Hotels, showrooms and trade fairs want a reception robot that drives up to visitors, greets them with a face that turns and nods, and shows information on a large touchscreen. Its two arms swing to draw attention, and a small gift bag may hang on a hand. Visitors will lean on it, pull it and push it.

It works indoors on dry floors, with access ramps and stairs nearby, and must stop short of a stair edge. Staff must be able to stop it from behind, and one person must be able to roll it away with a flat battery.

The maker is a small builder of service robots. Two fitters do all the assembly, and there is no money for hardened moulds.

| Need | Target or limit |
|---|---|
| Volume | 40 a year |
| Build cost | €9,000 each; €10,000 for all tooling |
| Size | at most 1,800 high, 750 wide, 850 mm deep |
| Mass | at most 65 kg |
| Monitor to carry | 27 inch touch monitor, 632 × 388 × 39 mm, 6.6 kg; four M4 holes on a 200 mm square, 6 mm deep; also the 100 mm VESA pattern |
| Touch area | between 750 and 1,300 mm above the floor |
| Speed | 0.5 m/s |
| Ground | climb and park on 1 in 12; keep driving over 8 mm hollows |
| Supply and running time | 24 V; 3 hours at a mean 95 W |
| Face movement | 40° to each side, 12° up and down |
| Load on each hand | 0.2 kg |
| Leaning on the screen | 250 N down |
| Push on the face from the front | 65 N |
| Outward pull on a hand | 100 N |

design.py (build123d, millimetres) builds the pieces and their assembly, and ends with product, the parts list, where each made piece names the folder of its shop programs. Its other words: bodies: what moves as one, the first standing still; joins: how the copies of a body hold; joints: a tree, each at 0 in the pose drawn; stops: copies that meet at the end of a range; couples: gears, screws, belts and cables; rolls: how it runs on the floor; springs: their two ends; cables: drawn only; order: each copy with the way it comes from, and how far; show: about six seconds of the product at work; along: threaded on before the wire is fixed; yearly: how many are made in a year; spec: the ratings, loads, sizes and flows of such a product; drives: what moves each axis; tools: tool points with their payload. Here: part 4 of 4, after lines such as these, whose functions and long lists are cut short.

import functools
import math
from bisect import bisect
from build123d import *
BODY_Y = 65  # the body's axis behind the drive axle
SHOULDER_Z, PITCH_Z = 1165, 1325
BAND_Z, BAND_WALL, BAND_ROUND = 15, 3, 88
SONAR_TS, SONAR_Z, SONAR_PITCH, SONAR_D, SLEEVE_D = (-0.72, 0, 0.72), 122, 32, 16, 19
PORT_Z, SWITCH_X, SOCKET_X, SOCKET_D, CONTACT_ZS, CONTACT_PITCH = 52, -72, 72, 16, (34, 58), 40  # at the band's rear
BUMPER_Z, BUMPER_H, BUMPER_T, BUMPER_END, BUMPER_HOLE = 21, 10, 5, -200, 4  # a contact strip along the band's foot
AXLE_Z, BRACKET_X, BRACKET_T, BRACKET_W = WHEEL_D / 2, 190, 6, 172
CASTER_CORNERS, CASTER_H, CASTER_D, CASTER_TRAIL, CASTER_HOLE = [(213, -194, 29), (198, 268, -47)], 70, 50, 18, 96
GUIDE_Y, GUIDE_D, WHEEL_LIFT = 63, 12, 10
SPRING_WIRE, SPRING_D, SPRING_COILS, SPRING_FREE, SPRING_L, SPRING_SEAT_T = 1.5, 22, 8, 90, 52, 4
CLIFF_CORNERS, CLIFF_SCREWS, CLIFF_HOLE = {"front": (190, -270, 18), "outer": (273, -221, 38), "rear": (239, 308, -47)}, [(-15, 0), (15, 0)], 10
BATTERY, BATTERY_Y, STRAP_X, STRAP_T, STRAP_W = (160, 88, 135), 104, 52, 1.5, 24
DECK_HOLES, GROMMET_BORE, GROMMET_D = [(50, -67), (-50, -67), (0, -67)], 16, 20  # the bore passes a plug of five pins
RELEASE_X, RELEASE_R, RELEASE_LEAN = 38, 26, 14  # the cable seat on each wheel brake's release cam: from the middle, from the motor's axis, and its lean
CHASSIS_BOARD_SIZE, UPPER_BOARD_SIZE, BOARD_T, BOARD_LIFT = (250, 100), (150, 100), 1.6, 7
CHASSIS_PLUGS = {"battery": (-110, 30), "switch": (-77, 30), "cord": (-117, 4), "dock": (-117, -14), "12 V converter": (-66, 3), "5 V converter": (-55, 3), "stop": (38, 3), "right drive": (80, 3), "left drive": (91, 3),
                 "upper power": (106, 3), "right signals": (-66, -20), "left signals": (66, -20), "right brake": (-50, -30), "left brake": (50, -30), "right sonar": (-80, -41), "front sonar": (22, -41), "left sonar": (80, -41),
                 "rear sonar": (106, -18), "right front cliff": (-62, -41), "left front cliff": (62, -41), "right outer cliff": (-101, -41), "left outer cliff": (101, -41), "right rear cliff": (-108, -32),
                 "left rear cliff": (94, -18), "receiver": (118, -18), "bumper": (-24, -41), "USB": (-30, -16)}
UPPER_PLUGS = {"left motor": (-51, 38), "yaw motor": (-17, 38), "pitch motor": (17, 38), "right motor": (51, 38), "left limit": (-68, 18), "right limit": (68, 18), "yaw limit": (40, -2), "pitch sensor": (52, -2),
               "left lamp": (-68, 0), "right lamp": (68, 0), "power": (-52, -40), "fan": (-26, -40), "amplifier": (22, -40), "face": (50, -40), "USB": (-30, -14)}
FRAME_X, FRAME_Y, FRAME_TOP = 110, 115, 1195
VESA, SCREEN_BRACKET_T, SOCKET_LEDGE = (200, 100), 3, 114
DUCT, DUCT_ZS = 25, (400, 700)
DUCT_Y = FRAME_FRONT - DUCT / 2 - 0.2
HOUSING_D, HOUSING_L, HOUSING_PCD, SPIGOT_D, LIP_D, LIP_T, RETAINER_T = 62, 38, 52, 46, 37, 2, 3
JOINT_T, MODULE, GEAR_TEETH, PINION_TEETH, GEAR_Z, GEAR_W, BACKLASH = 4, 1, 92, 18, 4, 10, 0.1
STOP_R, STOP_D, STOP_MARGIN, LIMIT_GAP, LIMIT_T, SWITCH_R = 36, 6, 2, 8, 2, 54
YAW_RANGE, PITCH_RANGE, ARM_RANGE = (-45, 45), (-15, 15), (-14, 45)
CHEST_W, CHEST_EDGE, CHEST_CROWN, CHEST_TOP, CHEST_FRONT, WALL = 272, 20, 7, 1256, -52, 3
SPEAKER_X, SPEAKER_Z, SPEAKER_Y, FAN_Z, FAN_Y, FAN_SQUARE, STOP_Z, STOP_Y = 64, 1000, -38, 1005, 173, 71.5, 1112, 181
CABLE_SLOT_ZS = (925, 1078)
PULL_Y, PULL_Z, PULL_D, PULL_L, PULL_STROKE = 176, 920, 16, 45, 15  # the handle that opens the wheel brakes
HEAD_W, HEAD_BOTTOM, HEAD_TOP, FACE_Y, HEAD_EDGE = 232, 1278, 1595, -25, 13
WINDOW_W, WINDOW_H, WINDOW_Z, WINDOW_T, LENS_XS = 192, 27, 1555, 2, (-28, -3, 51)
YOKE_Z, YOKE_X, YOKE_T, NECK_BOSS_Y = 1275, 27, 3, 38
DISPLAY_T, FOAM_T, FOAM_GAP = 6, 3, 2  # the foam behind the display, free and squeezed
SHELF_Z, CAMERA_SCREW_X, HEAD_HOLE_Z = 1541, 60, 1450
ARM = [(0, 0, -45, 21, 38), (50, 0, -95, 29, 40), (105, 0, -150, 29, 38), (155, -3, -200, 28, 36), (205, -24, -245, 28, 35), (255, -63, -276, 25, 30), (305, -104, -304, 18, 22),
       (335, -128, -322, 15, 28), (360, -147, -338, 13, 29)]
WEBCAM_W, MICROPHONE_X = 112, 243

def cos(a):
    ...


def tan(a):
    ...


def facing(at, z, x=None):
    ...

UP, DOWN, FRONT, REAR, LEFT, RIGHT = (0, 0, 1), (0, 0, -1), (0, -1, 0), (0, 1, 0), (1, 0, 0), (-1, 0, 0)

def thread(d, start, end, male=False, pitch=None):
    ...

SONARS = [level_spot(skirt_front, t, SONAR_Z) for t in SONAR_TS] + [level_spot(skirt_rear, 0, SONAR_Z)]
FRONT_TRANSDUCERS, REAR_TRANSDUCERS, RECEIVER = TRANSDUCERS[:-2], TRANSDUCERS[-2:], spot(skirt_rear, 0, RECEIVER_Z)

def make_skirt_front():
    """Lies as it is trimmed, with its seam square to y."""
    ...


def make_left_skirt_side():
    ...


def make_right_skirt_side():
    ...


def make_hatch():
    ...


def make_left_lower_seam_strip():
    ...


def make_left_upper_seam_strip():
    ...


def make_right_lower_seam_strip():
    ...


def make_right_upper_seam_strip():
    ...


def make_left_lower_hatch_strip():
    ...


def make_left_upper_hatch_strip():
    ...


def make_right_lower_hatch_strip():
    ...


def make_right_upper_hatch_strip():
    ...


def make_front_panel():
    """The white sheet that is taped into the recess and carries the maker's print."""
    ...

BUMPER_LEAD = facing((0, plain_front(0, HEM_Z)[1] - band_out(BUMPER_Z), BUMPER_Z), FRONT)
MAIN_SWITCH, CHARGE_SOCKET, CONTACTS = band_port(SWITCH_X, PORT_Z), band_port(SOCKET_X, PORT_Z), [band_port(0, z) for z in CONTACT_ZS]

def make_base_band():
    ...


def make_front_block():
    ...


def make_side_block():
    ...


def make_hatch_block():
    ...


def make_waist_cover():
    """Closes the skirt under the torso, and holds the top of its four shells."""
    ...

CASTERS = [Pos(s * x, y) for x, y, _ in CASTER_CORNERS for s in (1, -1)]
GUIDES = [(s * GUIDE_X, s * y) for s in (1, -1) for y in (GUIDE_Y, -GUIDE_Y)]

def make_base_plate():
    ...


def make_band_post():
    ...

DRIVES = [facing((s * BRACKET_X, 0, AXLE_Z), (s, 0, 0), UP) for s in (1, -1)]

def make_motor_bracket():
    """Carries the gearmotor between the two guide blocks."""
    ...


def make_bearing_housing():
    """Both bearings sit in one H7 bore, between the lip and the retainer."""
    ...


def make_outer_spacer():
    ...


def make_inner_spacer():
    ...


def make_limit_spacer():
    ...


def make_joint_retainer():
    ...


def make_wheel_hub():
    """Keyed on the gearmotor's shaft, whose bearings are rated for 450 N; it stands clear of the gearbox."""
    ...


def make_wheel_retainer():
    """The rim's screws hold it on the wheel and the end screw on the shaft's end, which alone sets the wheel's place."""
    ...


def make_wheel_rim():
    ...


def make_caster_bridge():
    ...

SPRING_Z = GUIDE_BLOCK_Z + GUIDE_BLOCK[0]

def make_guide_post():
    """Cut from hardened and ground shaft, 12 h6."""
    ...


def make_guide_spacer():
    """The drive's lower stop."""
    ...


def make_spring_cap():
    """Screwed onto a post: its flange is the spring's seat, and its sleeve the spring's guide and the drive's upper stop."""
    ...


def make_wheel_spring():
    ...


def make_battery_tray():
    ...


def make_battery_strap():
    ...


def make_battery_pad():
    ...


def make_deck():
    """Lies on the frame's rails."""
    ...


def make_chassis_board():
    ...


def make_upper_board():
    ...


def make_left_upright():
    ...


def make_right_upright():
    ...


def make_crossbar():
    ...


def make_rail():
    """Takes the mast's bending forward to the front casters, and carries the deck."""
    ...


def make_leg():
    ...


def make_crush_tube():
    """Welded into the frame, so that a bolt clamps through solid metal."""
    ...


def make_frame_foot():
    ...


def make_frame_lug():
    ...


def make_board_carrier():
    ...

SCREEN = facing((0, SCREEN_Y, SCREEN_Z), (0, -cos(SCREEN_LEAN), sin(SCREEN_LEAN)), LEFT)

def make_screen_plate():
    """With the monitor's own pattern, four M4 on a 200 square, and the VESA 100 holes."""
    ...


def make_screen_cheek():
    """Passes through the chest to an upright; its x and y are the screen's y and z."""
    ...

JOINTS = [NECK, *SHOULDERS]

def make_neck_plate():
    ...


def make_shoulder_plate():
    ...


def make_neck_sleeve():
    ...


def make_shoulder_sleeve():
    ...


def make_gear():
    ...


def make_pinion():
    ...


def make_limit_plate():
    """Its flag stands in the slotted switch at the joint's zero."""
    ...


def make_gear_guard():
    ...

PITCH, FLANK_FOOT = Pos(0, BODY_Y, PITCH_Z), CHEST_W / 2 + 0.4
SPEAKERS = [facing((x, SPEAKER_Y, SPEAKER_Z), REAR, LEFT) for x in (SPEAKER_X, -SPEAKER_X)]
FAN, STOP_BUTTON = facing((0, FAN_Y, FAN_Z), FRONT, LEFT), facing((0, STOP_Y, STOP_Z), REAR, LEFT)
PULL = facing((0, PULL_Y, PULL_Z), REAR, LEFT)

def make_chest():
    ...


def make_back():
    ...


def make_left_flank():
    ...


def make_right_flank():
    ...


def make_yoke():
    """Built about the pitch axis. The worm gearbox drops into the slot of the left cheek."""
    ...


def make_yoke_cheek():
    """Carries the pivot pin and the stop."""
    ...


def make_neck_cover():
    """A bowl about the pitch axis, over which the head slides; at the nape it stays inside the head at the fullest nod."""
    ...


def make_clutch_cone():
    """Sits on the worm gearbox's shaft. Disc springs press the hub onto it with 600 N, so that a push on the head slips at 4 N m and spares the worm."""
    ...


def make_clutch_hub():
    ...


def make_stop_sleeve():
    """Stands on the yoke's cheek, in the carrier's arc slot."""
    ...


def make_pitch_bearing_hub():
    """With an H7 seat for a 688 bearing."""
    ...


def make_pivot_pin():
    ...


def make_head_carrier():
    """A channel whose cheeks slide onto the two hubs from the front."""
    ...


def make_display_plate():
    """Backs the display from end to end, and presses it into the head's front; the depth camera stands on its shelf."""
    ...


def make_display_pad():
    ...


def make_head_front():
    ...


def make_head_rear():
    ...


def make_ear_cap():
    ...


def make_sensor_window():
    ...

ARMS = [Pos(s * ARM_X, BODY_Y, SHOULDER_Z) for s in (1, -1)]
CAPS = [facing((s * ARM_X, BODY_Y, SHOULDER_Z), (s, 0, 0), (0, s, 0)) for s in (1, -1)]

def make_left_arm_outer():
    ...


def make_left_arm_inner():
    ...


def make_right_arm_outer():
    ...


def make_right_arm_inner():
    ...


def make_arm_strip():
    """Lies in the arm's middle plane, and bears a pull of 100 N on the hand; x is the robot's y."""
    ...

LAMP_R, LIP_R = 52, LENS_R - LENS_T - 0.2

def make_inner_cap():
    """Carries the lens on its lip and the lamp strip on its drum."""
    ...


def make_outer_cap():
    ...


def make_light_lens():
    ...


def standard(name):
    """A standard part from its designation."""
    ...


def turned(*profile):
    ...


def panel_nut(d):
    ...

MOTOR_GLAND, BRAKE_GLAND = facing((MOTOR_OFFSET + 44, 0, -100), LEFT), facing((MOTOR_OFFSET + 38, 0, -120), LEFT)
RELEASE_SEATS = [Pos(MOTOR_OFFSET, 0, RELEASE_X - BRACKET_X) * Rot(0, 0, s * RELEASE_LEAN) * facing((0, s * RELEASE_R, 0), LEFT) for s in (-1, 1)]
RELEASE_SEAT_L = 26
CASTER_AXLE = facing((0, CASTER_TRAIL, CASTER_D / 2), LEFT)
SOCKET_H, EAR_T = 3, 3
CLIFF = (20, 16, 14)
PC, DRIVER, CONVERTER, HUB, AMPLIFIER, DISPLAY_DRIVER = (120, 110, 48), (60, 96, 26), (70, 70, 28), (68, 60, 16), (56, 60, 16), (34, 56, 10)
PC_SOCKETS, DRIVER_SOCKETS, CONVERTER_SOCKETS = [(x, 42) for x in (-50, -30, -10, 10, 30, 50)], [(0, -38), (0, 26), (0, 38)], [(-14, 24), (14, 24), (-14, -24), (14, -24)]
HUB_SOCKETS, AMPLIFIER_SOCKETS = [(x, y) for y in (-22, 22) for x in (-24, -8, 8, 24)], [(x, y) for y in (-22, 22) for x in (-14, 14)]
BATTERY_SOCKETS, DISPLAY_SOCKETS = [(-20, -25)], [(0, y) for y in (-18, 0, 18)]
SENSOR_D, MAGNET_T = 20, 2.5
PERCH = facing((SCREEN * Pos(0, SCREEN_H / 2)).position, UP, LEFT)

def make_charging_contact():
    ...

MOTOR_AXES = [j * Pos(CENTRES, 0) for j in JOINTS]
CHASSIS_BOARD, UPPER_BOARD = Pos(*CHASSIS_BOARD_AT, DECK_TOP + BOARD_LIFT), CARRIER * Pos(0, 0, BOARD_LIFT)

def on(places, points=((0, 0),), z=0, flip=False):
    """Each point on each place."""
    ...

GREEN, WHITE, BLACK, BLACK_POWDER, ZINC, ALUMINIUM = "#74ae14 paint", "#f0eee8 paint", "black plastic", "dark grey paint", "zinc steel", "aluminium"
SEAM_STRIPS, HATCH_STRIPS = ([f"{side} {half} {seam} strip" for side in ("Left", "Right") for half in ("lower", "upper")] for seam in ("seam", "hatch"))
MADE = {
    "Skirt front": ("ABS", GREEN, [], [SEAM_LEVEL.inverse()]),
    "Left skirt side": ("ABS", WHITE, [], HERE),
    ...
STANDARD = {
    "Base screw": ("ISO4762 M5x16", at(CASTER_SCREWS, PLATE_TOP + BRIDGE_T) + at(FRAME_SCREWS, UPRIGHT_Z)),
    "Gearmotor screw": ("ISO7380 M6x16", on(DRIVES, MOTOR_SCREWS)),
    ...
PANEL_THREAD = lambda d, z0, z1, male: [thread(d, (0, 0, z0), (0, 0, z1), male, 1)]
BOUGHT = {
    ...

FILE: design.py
    "Main switch": ("main switch 20 mm, 24 V 20 A", "plastic", BLACK, 20, PANEL_THREAD(20, -12, 0, True),
                    lambda: turned((0, -22), (17, -22), (17, -12), (20, -12), (20, 0), (24, 0), (24, 2, 0.8), (16, 2), (16, 5, 1), (0, 5)), on([MAIN_SWITCH], z=0.05)),
    "Main switch nut": ("panel nut M20x1", "brass", "chrome", 4, PANEL_THREAD(20, 0, 3, False), lambda: panel_nut(20), on([MAIN_SWITCH], z=-BAND_WALL - 0.3, flip=True)),
    "Charge socket": ("charge socket GX16, 2 pins, 10 A", "brass", "chrome", 12, PANEL_THREAD(SOCKET_D, -10, 0, True),
                      lambda: turned((0, -15), (13, -15), (13, -10), (SOCKET_D, -10), (SOCKET_D, 0), (19, 0), (19, 2), (SOCKET_D, 2), (SOCKET_D, 6), (13, 6), (13, -2), (0, -2)), on([CHARGE_SOCKET], z=0.05)),
    "Charge socket nut": ("panel nut M16x1", "brass", "chrome", 3, PANEL_THREAD(SOCKET_D, 0, 3, False), lambda: panel_nut(SOCKET_D), on([CHARGE_SOCKET], z=-BAND_WALL - 0.2, flip=True)),
    "Charging contact": ("charging contact strip with two M4 studs, 10 A", "brass", "chrome", 20, [thread(4, (x, 0, -12), (x, 0, 0), True) for x in (-CONTACT_PITCH / 2, CONTACT_PITCH / 2)], make_charging_contact, on(CONTACTS, z=0.05)),
}
PLACES = {name: row[-1] for table in (MADE, STANDARD, BOUGHT) for name, row in table.items()}


def folder(name):
    return name.lower().replace(" ", "_")


def copies(name, piece):
    return [place * piece for place in PLACES[name]]


def bought(name):
    return copies(name, standard(STANDARD[name][0]) if name in STANDARD else BOUGHT[name][-2]())


# ================================================================ Cables
BEND, BOWDEN_BEND = 3.6, 10  # radius of a bend, in diameters
RISER_Y = 225  # where the leads from the rear of the base climb, behind the battery


def cable(d, colour, *route, aside=0, bend=BEND):
    """A cable along straight runs with round bends. The route holds corners, lists of corners, and the names of the bodies that it passes on to."""
    corners, body = [], "base"
    for item in route:
        if isinstance(item, str):
            body = item
        else:
            corners += [(body, Vector(p)) for p in (item if isinstance(item, list) else [item])]
    ways = [(b - a).normalized() for (_, a), (_, b) in zip(corners, corners[1:])]
    shift = Plane((0, 0, 0), z_dir=ways[0]).x_dir * aside
    for k, (u, v) in enumerate(zip(ways[:1] + ways, ways + ways[-1:])):
        mitre = shift - u * (shift.dot(u + v) / u.dot(u + v))
        corners[k], shift = (corners[k][0], corners[k][1] + mitre), mitre - v * mitre.dot(v)
    points = [(*corners[0], ways[0])]
    for (body, corner), u, v in zip(corners[1:], ways, ways[1:]):
        half = u.get_angle(v) / 2
        run = bend * d * tan(half)
        middle = [(corner + (v - u).normalized() * bend * d * (1 / cos(half) - 1), (u + v).normalized())] if half > 20 else []
        points += [(body, p, way) for p, way in [(corner - u * run, u), *middle, (corner + v * run, v)]]
    points.append((*corners[-1], ways[-1]))
    points = [p for p, following in zip(points, points[1:] + [None]) if not following or (p[1] - following[1]).length > 0.5]
    return {"d": d, "finish": f"{colour} rubber", "through": [[body, [round(k, 2) for k in p], [round(k, 4) for k in way]] for body, p, way in points]}


def pair(*route):
    """A red and a black core side by side."""
    return [cable(1.4, "red", *route, aside=0.8), cable(1.4, "black", *route, aside=-0.8)]


def lead(place, xy, z, length):
    """A socket's mouth, and the corner that lies so far in front of it."""
    return [(place * Pos(*xy, k)).position for k in (z, z + length)]


def socket(copy, size, xy, length):
    name, _, number = copy.rpartition("-")
    return lead(PLACES[name][int(number) - 1], xy, size[2] + SOCKET_H, length)


def chassis(plug, length):
    return lead(CHASSIS_BOARD, CHASSIS_PLUGS[plug], BOARD_T, length)


def upper(plug, length=24):
    return lead(UPPER_BOARD, UPPER_PLUGS[plug], BOARD_T, length)


def computer(k, length):
    return socket("Computer-1", PC, PC_SOCKETS[k], length)


def hub(k, length=30):
    return socket("USB hub-1", HUB, HUB_SOCKETS[k], length)


def amplifier(k, length=26):
    return socket("Amplifier-1", AMPLIFIER, AMPLIFIER_SOCKETS[k], length)


def converter(name, k, length):
    return socket(f"{name} converter-1", CONVERTER, CONVERTER_SOCKETS[k], length)


def face_driver(k, length):
    return socket("Display driver-1", DISPLAY_DRIVER, DISPLAY_SOCKETS[k], length)


def back(corners):
    return corners[::-1]


def duct(side, u, v):
    """Up one of the four lanes of a duct."""
    return [(side * (FRAME_X + 5 * u), DUCT_Y + 5 * v, z) for z in (DUCT_ZS[0] - 30, DUCT_ZS[1] + 20)]


def to_monitor(x):
    """Out through the chest's lower slot, and up into the monitor's socket."""
    return [(x, 20, CABLE_SLOT_ZS[0]), (x, -85, CABLE_SLOT_ZS[0])] + [(SCREEN * Pos(x, y, z)).position for y, z in ((-140, -80), (-140, -30), (-SOCKET_LEDGE, -30))]


def through_neck(u, v, z):
    """Up the neck sleeve from the height z, and out to the rear under the pitch motor."""
    x, y, turn, rise = 3.4 * u, BODY_Y + 3.4 * v, YOKE_Z + 21 - 3.5 * v, BODY_Y + 46 + 7 * v
    return [(x, y, z), "neck", (x, y, turn), (x, rise, turn)]


def stepper_lead(k, length):
    return lead(MOTOR_AXES[k] * facing((0, 0, -53 - JOINT_T), LEFT), (0, 0), 27, length)


def limit_lead(k, length):
    return lead(PLACES["Limit switch"][k] * facing((0, 0, 6), RIGHT), (0, 0), SWITCH_R + 4, length)


def cliff_lead(corner, k, length):
    return socket(f"Cliff sensor-{2 * list(CLIFF_CORNERS).index(corner) + k + 1}", CLIFF, (0, 0), length)


def grommet(k, u, v, low, high):
    """Up through a grommet of the deck, so far off its middle."""
    x, y = DECK_HOLES[k]
    return [(x + u, y + v, z) for z in (low, high)]


def side_cables(k):
    """Those that the left and the right side both have; the wheel's leads hang slack for its travel."""
    s, side, driver = (1, -1)[k], ("left", "right")[k], lambda j, length: socket(f"Wheel driver-{k + 1}", DRIVER, DRIVER_SOCKETS[j], length)
    lamp, carrier = LAMP_R + 1.7, f"{side} drive"
    return [
        cable(6, "black", carrier, lead(DRIVES[k] * MOTOR_GLAND, (0, 0), 0, 23), "base", grommet(k, 3.5 * s, 2, 162, 274), back(driver(0, 52))),
        cable(3, "orange", carrier, lead(DRIVES[k] * BRAKE_GLAND, (0, 0), 0, 17), "base", grommet(k, -4 * s, 2, 150, 222), back(chassis(f"{side} brake", 20))),
        cable(6, "red", chassis(f"{side} drive", 94), back(driver(2, 74))),
        cable(4.5, "grey", chassis(f"{side} signals", 40), back(driver(1, 20))),
        cable(3, "grey", lead(SONARS[2 - 2 * k], (0, 0), -20, -50), (s * 60, -200, SONAR_Z), grommet(2, 4 * s, -3, SONAR_Z, 232), back(chassis(f"{side} sonar", 30))),
        cable(3, "grey", cliff_lead("front", k, 19), (s * 120, -262, 76), (s * 60, -200, 76), grommet(k, -4 * s, -3.5, 76, 286), back(chassis(f"{side} front cliff", 84))),
        cable(3, "grey", cliff_lead("outer", k, 27), (s * 200, -252, 84), (s * 120, -246, 84), (s * 70, -196, 84), grommet(k, s, -5, 84, 244), back(chassis(f"{side} outer cliff", 42))),
        from_rear(3, "grey", cliff_lead("rear", k, 27) + [(s * 150, 318, 84)], (86, -52)[k], f"{side} rear cliff", (310, 264)[k]),
        cable(5, "black", carrier, lead(DRIVES[k] * RELEASE_SEATS[k], (0, 0), RELEASE_SEAT_L, 112), "base", (s * RELEASE_X, 62, 560), (s * 3, 78, 760), back(lead(PULL, (3 * s, 0), -PULL_L, -53)), bend=BOWDEN_BEND),
        cable(4, "grey", stepper_lead(k + 1, 15), (s * 72, 132, 1068), back(upper(f"{side} motor"))),
        cable(3, "grey", limit_lead(k + 1, 13), (s * 86, 138, 1236), (s * 86, 138, 1160), (s * 68, 142, 1090), back(upper(f"{side} limit", 34))),
        *pair(upper(f"{side} lamp", 21), (s * 81, 129, 1030), (s * 81, 129, 1078), (s * 50, 94, 1078), (s * 50, 94, SHOULDER_Z - 22), (s * 50, BODY_Y, SHOULDER_Z), f"{side} arm",
              [(CAPS[k] * Pos(0, y, z)).position for y, z in ((0, 18), (lamp, 18), (lamp, 5))]),
        *pair(amplifier(3 - k, 50 - 20 * k), *[(0, 10, SPEAKER_Z + 4)] * (1 - k), back(lead(SPEAKERS[k], (0, 0), 30, 16))),
    ]


def from_rear(d, colour, start, x, plug, z):
    """From the rear of the base, up behind the battery at x, and over it to the chassis board."""
    return cable(d, colour, start, (x, RISER_Y, tuple(start[-1])[2]), (x, RISER_Y, z), back(chassis(plug, z - CHASSIS_BOARD.position.Z - BOARD_T)))


def contact_wire(k):
    """From a dock contact to its pole of the dock's own plug."""
    stud = lead(CONTACTS[k], ((k - 0.5) * CONTACT_PITCH, 0), -12, -14)
    pole = [p + Vector(0, 5 * k - 2.5) for p in chassis("dock", 26 - 5 * k)]
    (x, y, _), top = stud[1], pole[1].Z
    return cable(2.5, ("black", "red")[k], stud, (x, y, 80), (x, RISER_Y, 80), (x, RISER_Y, top), (-88, 70, top), (-132, 9, top), back(pole))


CABLES = [
    # Supply
    cable(7, "red", socket("Battery-1", BATTERY, BATTERY_SOCKETS[0], 70), back(chassis("battery", 51))),
    from_rear(7, "red", lead(MAIN_SWITCH, (0, 0), -22, -46), SWITCH_X, "switch", 276),
    from_rear(4.5, "red", lead(CHARGE_SOCKET, (0, 0), -15, -52), SOCKET_X, "cord", 244),
    contact_wire(0),
    contact_wire(1),
    cable(6, "red", chassis("12 V converter", 60), back(converter("Main", 1, 38))),
    cable(4.5, "red", chassis("5 V converter", 52), (-15, -12, 254), (30, -74, 254), back(converter("Logic", 0, 30))),
    cable(4.5, "black", converter("Main", 3, 58), back(computer(0, 38))),
    cable(6, "red", chassis("upper power", 48), (FRAME_X + 5, DUCT_Y + 5, 290), duct(1, 1, 1)[1], (75, 70, 800), (52, 142, 870), back(upper("power", 34))),
    cable(5, "yellow", chassis("stop", 60), duct(1, -1, 1), (70, 100, 770), (84, 140, 850), (88, 152, 1000), (88, 152, STOP_Z), (50, 152, STOP_Z), (32, 122, STOP_Z), back(lead(STOP_BUTTON, (0, 0), -38, -21))),
    cable(4, "black", converter("Logic", 1, 60), duct(1, 1, -1), (66, 47, 810), back(hub(3))),
    cable(5, "black", converter("Main", 0, 70), duct(-1, 1, -1), (-16, 20, 830), to_monitor(-16)),
    *pair(upper("amplifier", 21), (-22, 129, 938), (-31, 51, 938), back(amplifier(1))),
    *pair(lead(FAN * facing((26, 0, 13), FRONT), (0, 0), 40, 22), (18, 128, 943), back(upper("fan", 20))),
    # Wheels, sensors of the base, arms and speakers
    *side_cables(0),
    *side_cables(1),
    cable(3, "grey", lead(SONARS[1], (0, 0), -20, -40), grommet(2, 0, 0, SONAR_Z, 222), back(chassis("front sonar", 20))),
    cable(3, "black", lead(BUMPER_LEAD, (0, 0), 0, -110), grommet(2, -4, 3.5, BUMPER_Z, 222), back(chassis("bumper", 20))),
    from_rear(3, "grey", lead(SONARS[3], (0, 0), -20, -40), 40, "rear sonar", 232),
    from_rear(3.5, "grey", lead(RECEIVER, (0, 0), -15, -30), 55, "receiver", 238),
    # Data
    cable(4, "blue", chassis("USB", 78), back(computer(4, 36))),
    cable(4.5, "blue", computer(5, 60), duct(1, -1, -1), (50, 47, 790), back(hub(2))),
    cable(4, "blue", upper("USB", 28), (38, 136, 930), (34, 47, 930), back(hub(1))),
    cable(6, "black", computer(1, 60), duct(-1, -1, -1), (0, 20, 805), to_monitor(0)),
    cable(4, "blue", hub(0, 57), to_monitor(18)),
    cable(3.5, "black", computer(3, 56), (-60, 100, 335), duct(-1, 1, 1), (-59, 70, 830), back(amplifier(0))),
    cable(3, "black", lead(PERCH * facing((28, 0, 12), REAR), (0, 0), 15, 12), (28, -50, 1166), (6, -66, 1110), (6, -66, CABLE_SLOT_ZS[1]), (6, 0, CABLE_SLOT_ZS[1]), back(hub(5, 45))),
    cable(3, "black", lead(PLACES["Microphone"][0] * facing((0, 0, 4), REAR), (0, 0), 21, 12), (MICROPHONE_X, -44, 1150), (150, -62, 1120), (20, -68, 1102), (20, -68, CABLE_SLOT_ZS[1]), (20, -20, CABLE_SLOT_ZS[1]), back(hub(6, 45))),
    # Neck and head
    cable(4, "grey", stepper_lead(0, 15), (20, -32, 1098), (17, 132, 1085), back(upper("yaw motor"))),
    cable(3, "grey", limit_lead(0, 13), (-40, 136, 1148), back(upper("yaw limit", 21))),
    cable(4, "grey", upper("pitch motor"), (-14, 132, 1080), *through_neck(1, 1, 1090), back(lead(PITCH * facing((6, 0, 60), REAR), (0, 0), 27, 26))),
    cable(3.5, "red", upper("face", 22), (-30, 141, 990), (-30, 141, 1090), *through_neck(-1, 1, 1110), (-3.4, 118, 1330), "head", (-20, 140, 1385), (-84, 92, 1440), back(face_driver(1, 23))),
    cable(4.5, "black", computer(2, 72), duct(-1, -1, 1), (-50, 75, 790), (-10, 40, 870), (-10, 40, 1060), *through_neck(-1, -1, 1105), (-3.4, 104, 1335), "head", (-30, 122, 1375), (-88, 85, 1422), back(face_driver(2, 27))),
    cable(4, "blue", hub(4), (10, 47, 1070), *through_neck(1, -1, 1105), (3.4, 104, 1335), "head", (30, 122, 1375), (30, 110, 1470), back(lead(facing((20, 0, WINDOW_Z), REAR), (0, 0), FACE_Y + 39, 50))),
    cable(3, "grey", upper("pitch sensor", 38), (-50, 146, 1071), (-44, 100, 1071), *through_neck(0, 0, 1071), (0, 111, PITCH_Z), "head", (-53, 111, PITCH_Z), (-53, BODY_Y + SENSOR_D / 2, PITCH_Z)),
    cable(3, "white", "head", face_driver(0, 15), (-76, 20, 1515), (0, 20, 1515), back(lead(facing((0, 0, HEAD_HOLE_Z), REAR), (0, 0), FACE_Y + WALL + DISPLAY_T, 36))),
]


# ================================================================ Bodies, joins and order
def named(name, part=None, of=1):
    """The names of a piece's copies: all, those numbered in part, or its part-th share of so many."""
    count = len(PLACES[name])
    numbers = range(1, count + 1) if part is None else part if not isinstance(part, int) else range(part * count // of + 1, (part + 1) * count // of + 1)
    return [f"{name}-{k}" for k in numbers]


def every(*names):
    return [copy for name in names for copy in named(name)]


def share(k, of, *names):
    return [copy for name in names for copy in named(name, k, of)]


def axis_of(copy):
    name, _, number = copy.rpartition("-")
    return Plane(PLACES[name][int(number) - 1]).z_dir


def put(names, way=1, travel=60):
    """Steps that bring copies in from one way, or each along its own axis: 1 from its top, -1 from below."""
    ways = {}
    for copy in [names] if isinstance(names, str) else names:
        ways.setdefault(tuple(round(v, 5) + 0.0 for v in (axis_of(copy) * way if isinstance(way, int) else way)), []).append(copy)
    return [{"put": group, "from": list(w), "travel": travel} for w, group in ways.items()]


def by_path(name, *moves):
    return [{"put": [name], "path": [list(move) for move in moves]}]


def first(name):
    return [{"put": [name]}]


def group(name, steps, way, travel):
    """Builds steps aside and brings them in as one."""
    return [{"group": name, "steps": steps}] + put("@" + name, tuple(way), travel)


def with_inserts(copy, inserts):
    return first(copy) + put(inserts, 1, 30)


def bearing_steps(k):
    """Housing k goes on its plate, and takes its bearings and spacers."""
    steps = put(f"Bearing housing-{k + 1}")
    steps += put([f"Bearing inner-{2 * k + 1}", f"Bearing outer-{2 * k + 1}"]) + put([f"Outer spacer-{k + 1}", f"Inner spacer-{k + 1}"])
    return steps + put([f"Bearing inner-{2 * k + 2}", f"Bearing outer-{2 * k + 2}"]) + put(f"Joint retainer-{k + 1}") + put(named("Housing screw", k, 3))


def drive_steps(k):
    n, out = k + 1, Plane(DRIVES[k]).z_dir
    steps = first(f"Motor bracket-{n}") + put([f"Gearmotor-{n}", f"Gearmotor shaft-{n}"], -1, 80) + put(named("Gearmotor screw", k, 2))
    # The guide blocks take their place from a gauge of the posts before their screws are tightened
    steps += put(named("Guide block", k, 2), -1, 80) + put(named("Bracket screw", k, 2)) + put(f"Wheel hub-{n}", 1, 80)
    steps += group(f"wheel {n}", first(f"Wheel rim-{n}") + put(f"Tyre-{n}"), out, 60) + put(f"Wheel retainer-{n}") + put(named("Rim screw", k, 2)) + put(f"End screw-{n}")
    return group(f"drive {n}", steps, UP, 200)


STEPPERS, ROTORS = every("Stepper", "Brake stepper"), every("Stepper shaft", "Brake stepper shaft")


def joint_steps(k):
    n, out = k + 1, Plane(JOINTS[k]).z_dir
    sleeve_copy = f"Shoulder sleeve-{k}" if k else "Neck sleeve-1"
    steps = first(f"Shoulder plate-{k}" if k else "Neck plate-1") + bearing_steps(k)
    steps += put([STEPPERS[k], ROTORS[k]], -1, 80) + put(named("Stepper screw", k, 3))
    steps += group(f"sleeve {n}", first(sleeve_copy) + put(f"Gear-{n}", -1, 100) + put(named("Gear screw", k, 3), 1, 90) + put(f"Stop pin-{n}", -1, 90), out, 100)
    steps += put(f"Limit spacer-{n}") + put(f"Limit plate-{n}", -1) + put(f"Lock nut-{n}") + put(f"Limit switch-{n}", tuple(-Plane(JOINTS[k]).x_dir), 40) + put(named("Switch screw", k, 3))
    steps += put(f"Pinion-{n}", 1, 140) + put(f"Pinion screw-{n}")
    return group(("neck", "left shoulder", "right shoulder")[k] + " unit", steps, out if k else FRONT, 220) + put(named("Frame bolt", (2 * k + 1, 2 * k + 2)), 1, 130) + put(named("Frame nut", (2 * k + 1, 2 * k + 2)), 1, 25)


def arm_steps(k):
    n, side, out = k + 1, ("Left", "Right")[k], (LEFT, RIGHT)[k]
    inward = (RIGHT, LEFT)[k]
    steps = first(f"Arm strip-{n}") + group(f"outer half {n}", with_inserts(f"{side} arm outer-1", named("Arm insert", k, 2)), out, 60) + put(f"{side} arm inner-1", inward) + put(named("Arm screw", k, 2))
    steps += group(f"lamp {n}", with_inserts(f"Inner cap-{n}", named("Cap insert", k, 2)) + put(f"Lamp strip-{n}") + put(f"Light lens-{n}"), inward, 80) + put(f"Inner cap screw-{n}")
    return group(f"arm {n}", steps, out, 150) + put(named("Flange screw", k + 1, 3)) + put(f"Outer cap-{n}") + put(named("Cap screw", k, 2))


def caster_steps(n):
    return group(f"caster {n}", first(f"Caster bridge-{n}") + put([f"Caster top-{n}", f"Caster fork-{n}", f"Caster wheel-{n}"], DOWN, 80) + put(f"Caster nut-{n}"), UP, 200)


# The inserts of each strip behind a seam
STRIP_INSERTS = dict(zip(SEAM_STRIPS + HATCH_STRIPS, ((1, 2), (3,), (4, 5), (6,), (7, 8), (9,), (10, 11), (12,))))


def strip_steps(names, way):
    return [step for name in names for step in group(name.lower(), with_inserts(f"{name}-1", named("Seam insert", STRIP_INSERTS[name])), way, 60)]


def side_steps(k):
    side = ("Left", "Right")[k]
    return group(f"{side.lower()} side", first(f"{side} skirt side-1") + strip_steps(HATCH_STRIPS[2 * k : 2 * k + 2], FRONT), (LEFT, RIGHT)[k], 250)


# The shell insert of each side and hatch block, and those of the waist cover
BLOCK_INSERTS, WAIST_INSERTS = {3: 3, 4: 4, 5: 5, 6: 6, 7: 11, 8: 12}, (1, 2, 7, 8, 9, 10, 13, 14)
BLOCK_COPIES = every("Front block", "Side block", "Hatch block")


def block_steps(n):
    inserts = [f"Block insert-{n}"] + [f"Shell insert-{BLOCK_INSERTS[n]}" for _ in range(n > 2)]
    return group(f"block {n}", with_inserts(BLOCK_COPIES[n - 1], inserts), UP, 60)


# Set screws, bearing lock nuts and the screws of wheels, gears and arm flanges go in with medium threadlocker
# The cables, which have no step of their own, are laid and plugged in before the shell over them is closed
# The head's leads go up the neck sleeve by their small plugs, the micro-HDMI first, before the pitch gearmotor is fitted
# All screws that point upward go in on the bench, before the frame stands on the plate
ORDER = (
    first("Base plate-1") + put(every("Guide post", "Band post"), 1, 200) + put(every("Guide screw", "Post screw"), 1, 30) + put(every("Guide spacer"), 1, 150) + drive_steps(0) + drive_steps(1)
    + put(every("Wheel spring"), 1, 80) + put(every("Spring cap")) + put(every("Spring cap screw"))
    + [step for n in range(1, 5) for step in caster_steps(n)] + put(named("Base screw", range(1, 17)), 1, 140) + put(every("Cliff sensor")) + put(every("Cliff screw"))
    + put("Battery tray-1", 1, 200) + put("Battery pad-1", 1, 200) + put("Battery-1", 1, 200) + put(every("Battery strap"), 1, 200) + put(every("Strap screw"), 1, 200)
    + group("frame", first("Crossbar-1") + put("Left upright-1", LEFT) + put("Right upright-1", RIGHT) + put(every("Rail"), FRONT) + put(every("Leg"), DOWN) + put(every("Frame foot"), DOWN)
            + put(named("Frame lug", 0, 2), LEFT) + put(named("Frame lug", 1, 2), RIGHT) + put(every("Crush tube"), -1, 40), UP, 200) + put(named("Base screw", range(17, 29)), 1, 200)
    + group("band", first("Base band-1") + [step for n in range(1, 9) for step in block_steps(n)] + put(every("Block screw"), 1, 90) + put("Bumper-1", FRONT, 150)
            + put(every("Main switch", "Charge socket", "Charging contact")) + put(every("Main switch nut", "Charge socket nut", "Contact nut"), 1, 30), UP, 1250) + put(every("Band screw"), 1, 120)
    + group("deck", first("Deck-1") + put(named("Standoff", 0, 2), -1) + put(every("Grommet")) + put("Chassis board-1") + put(named("Board screw", 0, 2))
            + put(every("Computer", "Wheel driver", "Logic converter", "Main converter")) + put(named("Unit screw", range(1, 11))), UP, 1100) + put(every("Deck screw"), 1, 100) + put(every("Cable duct"), FRONT, 200)
    + group("waist", with_inserts("Waist cover-1", named("Shell insert", WAIST_INSERTS)), UP, 400) + put(every("Waist bolt"), 1, 100) + put(every("Waist nut")) + put(every("Rivet nut"))
    + group("carrier", first("Board carrier-1") + put(named("Standoff", 1, 2), -1) + put(every("USB hub", "Amplifier")) + put(named("Unit screw", range(11, 15))) + put("Upper board-1") + put(named("Board screw", 1, 2)), FRONT, 220)
    + put(every("Carrier screw"), 1, 200) + joint_steps(1) + joint_steps(2) + joint_steps(0) + put("Gear guard-1", 1, 120) + put(every("Guard screw"), 1, 120)
    + group("skirt front", first("Skirt front-1") + put("Front panel-1", FRONT, 100) + put(named("Sonar sleeve", range(1, 7)), 1, 30) + put(named("Sonar", (1, 2, 3)), -1, 40)
            + strip_steps(SEAM_STRIPS[:2], RIGHT) + strip_steps(SEAM_STRIPS[2:], LEFT), FRONT, 400)
    + put(named("Shell screw", (1, 2))) + side_steps(0) + side_steps(1) + put(named("Shell screw", range(3, 11)) + named("Seam screw", 0, 2))
    + group("yoke", with_inserts("Neck cover-1", every("Neck cover insert")) + group("welded yoke", first("Yoke-1") + put("Yoke cheek-1", RIGHT), UP, 80) + put(every("Neck cover screw"), 1, 80) + put("Pivot pin-1") + put("Yoke nut-1", 1, 25), UP, 80)
    + put(named("Flange screw", 0, 3), 1, 90) + put(every("Pitch gearmotor", "Pitch shaft"), UP, 80) + put(every("Worm box screw"), 1, 22)
    + [{"group": "clutch", "steps": first("Clutch cone-1") + put("Clutch hub-1") + put("Disc springs-1") + put("Clutch nut-1")}] + by_path("@clutch", (13, 0, 0), (0, 0, 100))
    + [{"group": "pivot", "steps": first("Pitch bearing hub-1") + put(every("Pivot bearing inner", "Pivot bearing outer"), -1)}] + by_path("@pivot", (-10, 0, 0), (0, 0, 100)) + put("Sensor magnet-1", 1, 15)
    + group("chest", with_inserts("Chest-1", every("Chest insert", "Speaker insert")) + put(every("Speaker"), 1, 150) + put(every("Speaker screw"), 1, 150), FRONT, 250) + put(every("Chest screw"), 1, 100)
    + group("screen", first("Screen plate-1") + put("Screen cheek-1", LEFT) + put("Screen cheek-2", RIGHT) + put(every("Touchscreen", "Screen gasket", "Screen glass")) + put(every("Screen screw")) + put(every("Webcam", "Microphone"), tuple(Plane(SCREEN).y_dir)), FRONT, 350)
    + put(named("Frame bolt", range(7, 11)), 1, 100) + put(named("Frame nut", range(7, 11)), 1, 13)
    + group("back", with_inserts("Back-1", every("Fan insert")) + put("Fan-1", 1, 120) + put(every("Fan screw"), 1, 120) + put("Stop button-1") + put("Stop button nut-1", 1, 120)
            + put(every("Release guide", "Release handle"), 1, 80) + put("Release guide nut-1", 1, 120), REAR, 200) + put(every("Back screw"), 1, 100)
    + put("Left flank-1", LEFT, 200) + put("Right flank-1", RIGHT, 200) + put(every("Flank screw", "Lower flank screw"), 1, 100) + arm_steps(0) + arm_steps(1)
    + [{"group": "head carrier", "steps": first("Head carrier-1") + put("Display driver-1") + put(named("Unit screw", (15, 16)), 1, 30)}] + by_path("@head carrier", (0, -26, 0), (0, 0, 150))
    + put(every("Pitch hub screw"), 1, 30) + put("Pitch sensor-1", 1, 30) + put(every("Sensor screw"), 1, 30) + put(every("Cone screw"), 1, 60) + put("Stop sleeve-1") + put("Yoke nut-2", UP, 60) + put("Stop screw-1")
    + group("face", with_inserts("Head front-1", every("Face insert", "Head insert")) + put(every("Sensor window", "Face glass", "Ear cap")) + put("Face display-1", REAR, 120)
            + group("display plate", first("Display plate-1") + put(every("Head stud"), -1) + put("Display pad-1") + put("Depth camera-1") + put(every("Camera screw")), REAR, 120) + put(every("Face screw"), 1, 120), FRONT, 200)
    + put(every("Head nut"), 1, 200) + put("Head rear-1", REAR, 150) + put(every("Head screw"), 1, 130)
    + group("hatch", first("Hatch-1") + put(named("Sonar sleeve", (7, 8)), 1, 30) + put("Sonar-4", -1, 40) + put("Dock receiver-1") + put("Dock receiver nut-1"), REAR, 150)
    + put(named("Shell screw", range(11, 15)) + named("Seam screw", 1, 2))
)

SIDES = ("left", "right")
CORNERS = [f"{end} {side}" for end in ("front", "rear") for side in SIDES]
JOINT_NAMES = ("head yaw", "left shoulder", "right shoulder")
JOINT_BODIES = ("neck", "left arm", "right arm")


def turning(k):
    """What turns with the sleeve of joint unit k."""
    return share(k, 3, "Gear", "Gear screw", "Stop pin", "Limit spacer", "Limit plate", "Lock nut", "Flange screw") + share(k, 3, "Bearing inner", "Inner spacer")

BODIES = {
    "base": ["Base plate-1"],
    **{f"{SIDES[k]} drive": share(k, 2, "Motor bracket", "Guide block", "Bracket screw", "Gearmotor", "Gearmotor screw") for k in (0, 1)},
    **{f"{SIDES[k]} wheel": share(k, 2, "Gearmotor shaft", "Wheel hub", "Wheel retainer", "End screw", "Wheel rim", "Rim screw", "Tyre") for k in (0, 1)},
    **{f"{corner} {body}": [f"{piece}-{k + 1}"] for k, corner in enumerate(CORNERS) for body, piece in (("fork", "Caster fork"), ("roller", "Caster wheel"))},
    "neck": turning(0) + every("Neck sleeve", "Yoke", "Yoke cheek", "Neck cover", "Neck cover screw", "Neck cover insert", "Pivot pin", "Sensor magnet", "Yoke nut", "Stop sleeve", "Stop screw", "Pivot bearing inner", "Pitch gearmotor", "Worm box screw"),
    "head": every("Pitch shaft", "Clutch cone", "Clutch hub", "Disc springs", "Clutch nut", "Cone screw", "Pitch bearing hub", "Pivot bearing outer", "Pitch hub screw", "Head carrier", "Display driver", "Display plate", "Display pad", "Head stud", "Head nut", "Face screw",
                  "Face insert", "Camera screw", "Depth camera", "Face display", "Head front", "Head rear", "Head screw", "Head insert", "Ear cap", "Sensor window", "Face glass", "Pitch sensor", "Sensor screw") + named("Unit screw", (15, 16)),
    **{f"{SIDES[k]} arm": turning(k + 1) + every(f"{SIDES[k].title()} arm outer", f"{SIDES[k].title()} arm inner")
       + share(k, 2, "Shoulder sleeve", "Arm strip", "Arm screw", "Arm insert", "Inner cap", "Outer cap", "Light lens", "Lamp strip", "Cap screw", "Inner cap screw", "Cap insert") for k in (0, 1)},
    **{f"{JOINT_NAMES[k]} rotor": [ROTORS[k]] + share(k, 3, "Pinion", "Pinion screw") for k in range(3)},
    "release handle": ["Release handle-1"],
}


def joined(names, hosts, how):
    """Each copy with its host; the hosts take equal shares."""
    return [[copy, hosts[k * len(hosts) // len(names)], how] for k, copy in enumerate(names)]


UPRIGHTS = ["Left upright-1", "Right upright-1"]
JOINS = (
    # MIG fillet welds
    joined(every("Frame foot"), UPRIGHTS + every("Leg"), "weld") + joined(every("Rail"), UPRIGHTS, "weld") + joined(every("Leg"), every("Rail"), "weld") + joined(every("Frame lug"), every("Rail"), "weld")
    + joined(UPRIGHTS, ["Crossbar-1"], "weld") + joined(every("Screen cheek"), ["Screen plate-1"], "weld")
    + joined(["Yoke cheek-1"], ["Yoke-1"], "weld") + joined(named("Crush tube", (1, 2)), ["Crossbar-1"], "weld") + joined(named("Crush tube", (3, 4, 7, 8, 5, 6, 9, 10)), UPRIGHTS, "weld")
    # Rivet nuts, set with pliers
    + joined(named("Rivet nut", range(1, 5)), UPRIGHTS, "crimp") + joined(named("Rivet nut", (5, 9, 7, 10)), UPRIGHTS, "crimp") + joined(named("Rivet nut", (6, 8)), ["Crossbar-1"], "crimp")
    # Press fits
    + joined(every("Stop pin"), every("Gear"), "press") + joined(every("Sonar sleeve"), ["Skirt front-1"] * 3 + ["Hatch-1"], "press") + joined(every("Sonar sleeve"), every("Sonar"), "press")
    # Standoffs and studs clinch themselves into the sheet, and the grommets hold by their lips
    + joined(every("Standoff"), ["Deck-1", "Board carrier-1"], "press") + joined(every("Head stud"), ["Display plate-1"], "press") + joined(every("Grommet"), ["Deck-1"], "press")
    # The knurled inserts are melted in, not pressed cold
    + joined(every("Block insert"), BLOCK_COPIES, "press") + joined(named("Shell insert", BLOCK_INSERTS.values()), BLOCK_COPIES[2:], "press") + joined(named("Shell insert", WAIST_INSERTS), ["Waist cover-1"], "press")
    + joined(every("Chest insert", "Speaker insert"), ["Chest-1"], "press") + joined(every("Fan insert"), ["Back-1"], "press") + joined(every("Neck cover insert"), ["Neck cover-1"], "press")
    + joined(every("Face insert", "Head insert"), ["Head front-1"], "press") + joined(every("Cap insert"), every("Inner cap"), "press")
    + joined(every("Arm insert"), ["Left arm outer-1", "Right arm outer-1"], "press") + [[insert, f"{strip}-1", "press"] for strip, numbers in STRIP_INSERTS.items() for insert in named("Seam insert", numbers)]
    # Adhesive and tape
    + joined(every("Front panel", *SEAM_STRIPS), ["Skirt front-1"], "glue") + joined(every(*HATCH_STRIPS), every("Left skirt side", "Right skirt side"), "glue") + joined(["Bumper-1"], ["Base band-1"], "glue")
    + joined(every("Sensor window", "Face glass", "Ear cap"), ["Head front-1"], "glue") + joined(["Display pad-1"], ["Display plate-1"], "glue") + joined(["Sensor magnet-1"], ["Pivot pin-1"], "glue")
    + joined(["Battery pad-1"], ["Battery tray-1"], "glue") + joined(every("Light lens"), every("Inner cap"), "glue") + joined(every("Lamp strip"), every("Inner cap"), "glue")
    + joined(every("Cable duct"), UPRIGHTS, "glue")
    # The tyres are vulcanised onto their rims by the tyre maker
    + joined(every("Tyre"), every("Wheel rim"), "glue")
    # By their own spring clips
    + joined(every("Webcam", "Microphone"), ["Touchscreen-1"], "clamp")
)


def hinge(name, parent, body, place, axis, span=None):
    return {"name": name, "type": "hinge", "on": parent, "moves": body, "at": list(place.position), "axis": list(axis), **({"range": list(span)} if span else {})}


# The ranges of head and arms are the controller's; their hard stops lie about 3 degrees beyond, and the chin clears the chest at any two of them
# The screen bars the arms' way forward: they swing beside the body as a walker's do, and stay ahead of the base's rear
JOINT_AXES = (UP, LEFT, LEFT)
AXES = (
    [{"name": f"{SIDES[k]} lift", "type": "slide", "on": "base", "moves": f"{SIDES[k]} drive", "at": [*GUIDES[2 * k], AXLE_Z], "axis": list(UP), "range": [-WHEEL_LIFT, WHEEL_LIFT]} for k in (0, 1)]
    + [hinge(f"{SIDES[k]} wheel", f"{SIDES[k]} drive", f"{SIDES[k]} wheel", DRIVES[k], LEFT) for k in (0, 1)]
    + [hinge(f"{corner} swivel", "base", f"{corner} fork", place * Pos(0, 0, CASTER_H - 10), UP) for corner, place in zip(CORNERS, CASTERS)]
    + [hinge(f"{corner} roller", f"{corner} fork", f"{corner} roller", place * CASTER_AXLE, LEFT) for corner, place in zip(CORNERS, CASTERS)]
    + [hinge(JOINT_NAMES[k], "base", JOINT_BODIES[k], JOINTS[k] * Pos(0, 0, -JOINT_T - HOUSING_L / 2), JOINT_AXES[k], ARM_RANGE if k else YAW_RANGE) for k in range(3)]
    + [hinge(f"{JOINT_NAMES[k]} rotor", "base", f"{JOINT_NAMES[k]} rotor", MOTOR_AXES[k] * Pos(0, 0, -30), JOINT_AXES[k]) for k in range(3)]
    + [hinge("head pitch", "neck", "head", PITCH, LEFT, PITCH_RANGE)]
    + [{"name": "brake release", "type": "slide", "on": "base", "moves": "release handle", "at": list(PULL.position), "axis": list(REAR), "range": [0, PULL_STROKE], "holds_by": "hand"}]
)
HAND = (0, ARM[-1][1], ARM[-1][2])

if __name__ == "__main__":
    assembly = Compound(children=[
        *copies("Skirt front", make_skirt_front()),  # Skirt front
        *copies("Left skirt side", make_left_skirt_side()),  # Left skirt side
        *copies("Right skirt side", make_right_skirt_side()),  # Right skirt side
        *copies("Hatch", make_hatch()),  # Hatch
        *copies("Left lower seam strip", make_left_lower_seam_strip()),  # Left lower seam strip
        *copies("Left upper seam strip", make_left_upper_seam_strip()),  # Left upper seam strip
        *copies("Right lower seam strip", make_right_lower_seam_strip()),  # Right lower seam strip
        *copies("Right upper seam strip", make_right_upper_seam_strip()),  # Right upper seam strip
        *copies("Left lower hatch strip", make_left_lower_hatch_strip()),  # Left lower hatch strip
        *copies("Left upper hatch strip", make_left_upper_hatch_strip()),  # Left upper hatch strip
        *copies("Right lower hatch strip", make_right_lower_hatch_strip()),  # Right lower hatch strip
        *copies("Right upper hatch strip", make_right_upper_hatch_strip()),  # Right upper hatch strip
        *copies("Front panel", make_front_panel()),  # Front panel
        *copies("Base band", make_base_band()),  # Base band
        *copies("Front block", make_front_block()),  # Front block
        *copies("Side block", make_side_block()),  # Side block
        *copies("Hatch block", make_hatch_block()),  # Hatch block
        *copies("Waist cover", make_waist_cover()),  # Waist cover
        *copies("Base plate", make_base_plate()),  # Base plate
        *copies("Band post", make_band_post()),  # Band post
        *copies("Motor bracket", make_motor_bracket()),  # Motor bracket
        *copies("Bearing housing", make_bearing_housing()),  # Bearing housing
        *copies("Outer spacer", make_outer_spacer()),  # Outer spacer
        *copies("Inner spacer", make_inner_spacer()),  # Inner spacer
        *copies("Limit spacer", make_limit_spacer()),  # Limit spacer
        *copies("Wheel retainer", make_wheel_retainer()),  # Wheel retainer
        *copies("Joint retainer", make_joint_retainer()),  # Joint retainer
        *copies("Wheel hub", make_wheel_hub()),  # Wheel hub
        *copies("Wheel rim", make_wheel_rim()),  # Wheel rim
        *copies("Caster bridge", make_caster_bridge()),  # Caster bridge
        *copies("Guide post", make_guide_post()),  # Guide post
        *copies("Guide spacer", make_guide_spacer()),  # Guide spacer
        *copies("Wheel spring", make_wheel_spring()),  # Wheel spring
        *copies("Spring cap", make_spring_cap()),  # Spring cap
        *copies("Battery tray", make_battery_tray()),  # Battery tray
        *copies("Battery strap", make_battery_strap()),  # Battery strap
        *copies("Battery pad", make_battery_pad()),  # Battery pad
        *copies("Deck", make_deck()),  # Deck
        *copies("Chassis board", make_chassis_board()),  # Chassis board
        *copies("Upper board", make_upper_board()),  # Upper board
        *copies("Left upright", make_left_upright()),  # Left upright
        *copies("Right upright", make_right_upright()),  # Right upright
        *copies("Crossbar", make_crossbar()),  # Crossbar
        *copies("Rail", make_rail()),  # Rail
        *copies("Leg", make_leg()),  # Leg
        *copies("Frame foot", make_frame_foot()),  # Frame foot
        *copies("Frame lug", make_frame_lug()),  # Frame lug
        *copies("Crush tube", make_crush_tube()),  # Crush tube
        *copies("Board carrier", make_board_carrier()),  # Board carrier
        *copies("Screen plate", make_screen_plate()),  # Screen plate
        *copies("Screen cheek", make_screen_cheek()),  # Screen cheek
        *copies("Neck plate", make_neck_plate()),  # Neck plate
        *copies("Shoulder plate", make_shoulder_plate()),  # Shoulder plate
        *copies("Neck sleeve", make_neck_sleeve()),  # Neck sleeve
        *copies("Shoulder sleeve", make_shoulder_sleeve()),  # Shoulder sleeve
        *copies("Gear", make_gear()),  # Gear
        *copies("Pinion", make_pinion()),  # Pinion
        *copies("Limit plate", make_limit_plate()),  # Limit plate
        *copies("Gear guard", make_gear_guard()),  # Gear guard
        *copies("Chest", make_chest()),  # Chest
        *copies("Back", make_back()),  # Back
        *copies("Left flank", make_left_flank()),  # Left flank
        *copies("Right flank", make_right_flank()),  # Right flank
        *copies("Yoke", make_yoke()),  # Yoke
        *copies("Yoke cheek", make_yoke_cheek()),  # Yoke cheek
        *copies("Neck cover", make_neck_cover()),  # Neck cover
        *copies("Clutch cone", make_clutch_cone()),  # Clutch cone
        *copies("Clutch hub", make_clutch_hub()),  # Clutch hub
        *copies("Stop sleeve", make_stop_sleeve()),  # Stop sleeve
        *copies("Pitch bearing hub", make_pitch_bearing_hub()),  # Pitch bearing hub
        *copies("Pivot pin", make_pivot_pin()),  # Pivot pin
        *copies("Head carrier", make_head_carrier()),  # Head carrier
        *copies("Display plate", make_display_plate()),  # Display plate
        *copies("Display pad", make_display_pad()),  # Display pad
        *copies("Head front", make_head_front()),  # Head front
        *copies("Head rear", make_head_rear()),  # Head rear
        *copies("Ear cap", make_ear_cap()),  # Ear cap
        *copies("Sensor window", make_sensor_window()),  # Sensor window
        *copies("Left arm outer", make_left_arm_outer()),  # Left arm outer
        *copies("Left arm inner", make_left_arm_inner()),  # Left arm inner
        *copies("Right arm outer", make_right_arm_outer()),  # Right arm outer
        *copies("Right arm inner", make_right_arm_inner()),  # Right arm inner
        *copies("Arm strip", make_arm_strip()),  # Arm strip
        *copies("Inner cap", make_inner_cap()),  # Inner cap
        *copies("Outer cap", make_outer_cap()),  # Outer cap
        *copies("Light lens", make_light_lens()),  # Light lens
        *bought("Bearing inner"),  # Bearing inner
        *bought("Bearing outer"),  # Bearing outer
        *bought("Pivot bearing inner"),  # Pivot bearing inner
        *bought("Pivot bearing outer"),  # Pivot bearing outer
        *bought("Lock nut"),  # Lock nut
        *bought("Stop pin"),  # Stop pin
        *bought("Disc springs"),  # Disc springs
        *bought("Rivet nut"),  # Rivet nut
        *bought("Grommet"),  # Grommet
        *bought("Cable duct"),  # Cable duct
        *bought("Gearmotor"),  # Gearmotor
        *bought("Gearmotor shaft"),  # Gearmotor shaft
        *bought("Tyre"),  # Tyre
        *bought("Guide block"),  # Guide block
        *bought("Caster top"),  # Caster top
        *bought("Caster fork"),  # Caster fork
        *bought("Caster wheel"),  # Caster wheel
        *bought("Battery"),  # Battery
        *bought("Computer"),  # Computer
        *bought("Wheel driver"),  # Wheel driver
        *bought("Logic converter"),  # Logic converter
        *bought("Main converter"),  # Main converter
        *bought("USB hub"),  # USB hub
        *bought("Amplifier"),  # Amplifier
        *bought("Display driver"),  # Display driver
        *bought("Stepper"),  # Stepper
        *bought("Stepper shaft"),  # Stepper shaft
        *bought("Brake stepper"),  # Brake stepper
        *bought("Brake stepper shaft"),  # Brake stepper shaft
        *bought("Limit switch"),  # Limit switch
        *bought("Pitch gearmotor"),  # Pitch gearmotor
        *bought("Pitch shaft"),  # Pitch shaft
        *bought("Pitch sensor"),  # Pitch sensor
        *bought("Sensor magnet"),  # Sensor magnet
        *bought("Touchscreen"),  # Touchscreen
        *bought("Screen glass"),  # Screen glass
        *bought("Screen gasket"),  # Screen gasket
        *bought("Webcam"),  # Webcam
        *bought("Microphone"),  # Microphone
        *bought("Face display"),  # Face display
        *bought("Face glass"),  # Face glass
        *bought("Depth camera"),  # Depth camera
        *bought("Sonar"),  # Sonar
        *bought("Sonar sleeve"),  # Sonar sleeve
        *bought("Cliff sensor"),  # Cliff sensor
        *bought("Bumper"),  # Bumper
        *bought("Dock receiver"),  # Dock receiver
        *bought("Dock receiver nut"),  # Dock receiver nut
        *bought("Speaker"),  # Speaker
        *bought("Fan"),  # Fan
        *bought("Lamp strip"),  # Lamp strip
        *bought("Stop button"),  # Stop button
        *bought("Stop button nut"),  # Stop button nut
        *bought("Release guide"),  # Release guide
        *bought("Release handle"),  # Release handle
        *bought("Release guide nut"),  # Release guide nut
        *bought("Main switch"),  # Main switch
        *bought("Main switch nut"),  # Main switch nut
        *bought("Charge socket"),  # Charge socket
        *bought("Charge socket nut"),  # Charge socket nut
        *bought("Charging contact"),  # Charging contact
        *bought("Base screw"),  # Base screw
        *bought("Gearmotor screw"),  # Gearmotor screw
        *bought("Bracket screw"),  # Bracket screw
        *bought("Housing screw"),  # Housing screw
        *bought("End screw"),  # End screw
        *bought("Rim screw"),  # Rim screw
        *bought("Caster nut"),  # Caster nut
        *bought("Guide screw"),  # Guide screw
        *bought("Spring cap screw"),  # Spring cap screw
        *bought("Cliff screw"),  # Cliff screw
        *bought("Strap screw"),  # Strap screw
        *bought("Post screw"),  # Post screw
        *bought("Band screw"),  # Band screw
        *bought("Deck screw"),  # Deck screw
        *bought("Block screw"),  # Block screw
        *bought("Block insert"),  # Block insert
        *bought("Shell screw"),  # Shell screw
        *bought("Shell insert"),  # Shell insert
        *bought("Seam screw"),  # Seam screw
        *bought("Seam insert"),  # Seam insert
        *bought("Contact nut"),  # Contact nut
        *bought("Unit screw"),  # Unit screw
        *bought("Standoff"),  # Standoff
        *bought("Board screw"),  # Board screw
        *bought("Waist bolt"),  # Waist bolt
        *bought("Waist nut"),  # Waist nut
        *bought("Carrier screw"),  # Carrier screw
        *bought("Frame bolt"),  # Frame bolt
        *bought("Frame nut"),  # Frame nut
        *bought("Screen screw"),  # Screen screw
        *bought("Stepper screw"),  # Stepper screw
        *bought("Pinion screw"),  # Pinion screw
        *bought("Gear screw"),  # Gear screw
        *bought("Switch screw"),  # Switch screw
        *bought("Guard screw"),  # Guard screw
        *bought("Flange screw"),  # Flange screw
        *bought("Chest screw"),  # Chest screw
        *bought("Chest insert"),  # Chest insert
        *bought("Back screw"),  # Back screw
        *bought("Flank screw"),  # Flank screw
        *bought("Lower flank screw"),  # Lower flank screw
        *bought("Speaker screw"),  # Speaker screw
        *bought("Speaker insert"),  # Speaker insert
        *bought("Fan screw"),  # Fan screw
        *bought("Fan insert"),  # Fan insert
        *bought("Neck cover screw"),  # Neck cover screw
        *bought("Neck cover insert"),  # Neck cover insert
        *bought("Yoke nut"),  # Yoke nut
        *bought("Stop screw"),  # Stop screw
        *bought("Clutch nut"),  # Clutch nut
        *bought("Worm box screw"),  # Worm box screw
        *bought("Cone screw"),  # Cone screw
        *bought("Pitch hub screw"),  # Pitch hub screw
        *bought("Sensor screw"),  # Sensor screw
        *bought("Head stud"),  # Head stud
        *bought("Head nut"),  # Head nut
        *bought("Face screw"),  # Face screw
        *bought("Face insert"),  # Face insert
        *bought("Camera screw"),  # Camera screw
        *bought("Head screw"),  # Head screw
        *bought("Head insert"),  # Head insert
        *bought("Arm screw"),  # Arm screw
        *bought("Arm insert"),  # Arm insert
        *bought("Cap screw"),  # Cap screw
        *bought("Inner cap screw"),  # Inner cap screw
        *bought("Cap insert"),  # Cap insert
    ])

product = {
    "name": "Reception robot with touchscreen",
    "yearly": 40,
    "pieces": {
        **{name: {"folder": folder(name), "material": material, "finish": finish, **({"threads": threads} if threads else {})} for name, (material, finish, threads, _) in MADE.items()},
        **{name: {"bought": designation} | ({"finish": WHITE} if name == "Seam screw" else {}) for name, (designation, _) in STANDARD.items()},
        **{name: {key: value for key, value in zip(("bought", "material", "finish", "grams", "threads"), row) if value} | ({"inside": BLACK} if name == "Sonar" else {}) for name, row in BOUGHT.items()},
    },
    "bodies": BODIES,
    "joins": JOINS,
    "joints": AXES,
    "stops": [{"joint": f"{SIDES[k]} lift", "at": way * WHEEL_LIFT, "between": [f"Guide block-{2 * k + 1}", f"{stop}-{2 * k + 1}"]} for k in (0, 1) for way, stop in ((-1, "Guide spacer"), (1, "Spring cap"))]
    + [{"joint": "brake release", "at": end, "between": ["Release handle-1", "Release guide-1"]} for end in (0, PULL_STROKE)],
    "couples": [{"follows": f"{JOINT_NAMES[k]} rotor", "drive": JOINT_NAMES[k], "ratio": -GEAR_TEETH / PINION_TEETH, "between": [f"Pinion-{k + 1}", f"Gear-{k + 1}"]} for k in range(3)],
    "springs": [{"copy": f"Wheel spring-{k + 1}", "from": [f"{SIDES[k // 2]} drive", [x, y, SPRING_Z]], "to": ["base", [x, y, SPRING_Z + SPRING_L]]} for k, (x, y) in enumerate(GUIDES)],
    "rolls": {"along": list(FRONT), "wheels": [[f"{SIDES[k]} wheel", f"Tyre-{k + 1}"] for k in (0, 1)] + [[f"{corner} roller", f"Caster wheel-{k + 1}"] for k, corner in enumerate(CORNERS)]},
    # At the joints: wheels 0.191 N m x 50 x 0.86, half as much again for a moment; yaw and shoulders 0.65 N m x 92 / 18 x 0.95, rated at 70 per cent; pitch 0.4 N m x 40 x 0.3, up to the clutch's slip
    # The brakes shut without power: each wheel's holds 5 N m, against 1.8 on a ramp of 1 in 12, and each shoulder's 2.5 N m, against 1 with its load
    "drives": [{"joint": f"{SIDES[k]} wheel", "by": [f"Gearmotor-{k + 1}", f"Gearmotor shaft-{k + 1}"], "rated": 8, "peak": 12, "speed": 360, "brake": True} for k in (0, 1)]
    + [{"joint": JOINT_NAMES[k], "by": [STEPPERS[k], ROTORS[k]], "rated": 2.2, "peak": 3.1, "speed": 30 if k else 60, "brake": k > 0} for k in range(3)]
    + [{"joint": "head pitch", "by": ["Pitch gearmotor-1", "Pitch shaft-1"], "rated": 3, "peak": 4, "speed": 30}],
    "tools": [{"on": f"{SIDES[k].title()} arm outer-1", "at": list((ARMS[k] * Pos(*HAND)).position), "payload_kg": 0.2} for k in (0, 1)],
    # Rails. 24 V, 20 A: the 15 Ah pack, through the chassis board's main fuse and the main switch. Every lead that leaves the board has a fuse of its own.
    #   It charges at 6 A from the cord's socket or the dock contacts, in 5.5 hours while it works. Each inlet has its own 8 A fuse, ideal diode, bleeder and input, so that one never makes the other live.
    #   Motor rail, 24 V, 16 A: through two relays in series, each on its own contact of the stop button; the precharge relay drops with the second. The controller reads the rail behind each to find a welded one.
    #   Brake rail, 24 V, 1 A: through the stop button's third contact, apart from the motor rail. A live cord keeps the wheels' brakes shut and their drivers off.
    #   12 V, 10 A: the main converter, for computer and monitor. 5 V, 5 A: the logic converter, for the USB hub.
    #   12 V, 2 A: the upper board's regulator, for face display, amplifier, fan and lamps. 5 V, 1 A: each board's own, for its controller and sensors.
    # Wheel motors, 3.8 A each, with Hall sensors and encoders: a lead of 6 mm to each wheel driver, which has a power lead and a signal lead from the chassis board.
    # Wheel brakes, 0.3 A each, on the brake rail: a switch with its own output on the chassis board; they are open only while the robot drives. The handle on the back opens them by Bowden cable, without power.
    # Shoulder brakes, 0.2 A each, on the motor rail: a switch on the upper board, by two more cores of the motor's lead.
    # Shoulder, yaw and pitch steppers, 1.5 A a phase: a DRV8825 each on the upper board, enabled only while its axis moves; the leads of the pitch motor and its sensor pass the neck sleeve.
    # Three limit switches, the pitch sensor, the fan, and the lamps through the shoulder sleeves: the upper board.
    # Four sonars, six cliff sensors, the bumper, the dock receiver and the stop button, by six cores: the chassis board.
    # Webcam, microphone, depth camera, touch panel and upper board: the USB hub. Hub, chassis board, both displays and the amplifier: the computer.
    # Draw: 82 W parked, with all brakes shut and no motor on. Driving adds 40 W, the head 18 W and the arms 30 W; for a tenth, a quarter and a tenth of the time that is 94 W, or 3 hours on four fifths of the pack.
    "cables": CABLES,
    "order": ORDER,
    "show": [
        {"move": {"roll": 300, "left shoulder": 30, "right shoulder": -12}, "seconds": 1.3},
        {"move": {"roll": 600, "head yaw": 40, "left shoulder": -12, "right shoulder": 30}, "seconds": 1.5},
        {"light": True, "move": {"head yaw": -35, "left shoulder": 0, "right shoulder": 0}, "seconds": 1.4},
        {"move": {"head yaw": 0, "head pitch": 14}, "seconds": 0.8},
        {"move": {"head pitch": -6}, "seconds": 0.7},
        {"move": {"head pitch": 0}, "seconds": 0.3},
    ],
    "spec": {"grams": 50000, "volts": 24, "watts": 95, "run_hours": 3, "size": [662, None, HEAD_TOP], "mates": [["Screen plate-1", "holes 200"], ["Screen plate-1", "VESA 100"]],
             # A visitor leans on the screen, pulls a hand, or pushes the head until the robot gives way
             "loads": [{"on": "Touchscreen-1", "newtons": 250, "way": list(DOWN)}, {"on": "Left arm outer-1", "newtons": 100, "way": list(LEFT), "at": list((ARMS[0] * Pos(*HAND)).position)},
                       {"on": "Head front-1", "newtons": 65, "way": list(REAR)}]},
}
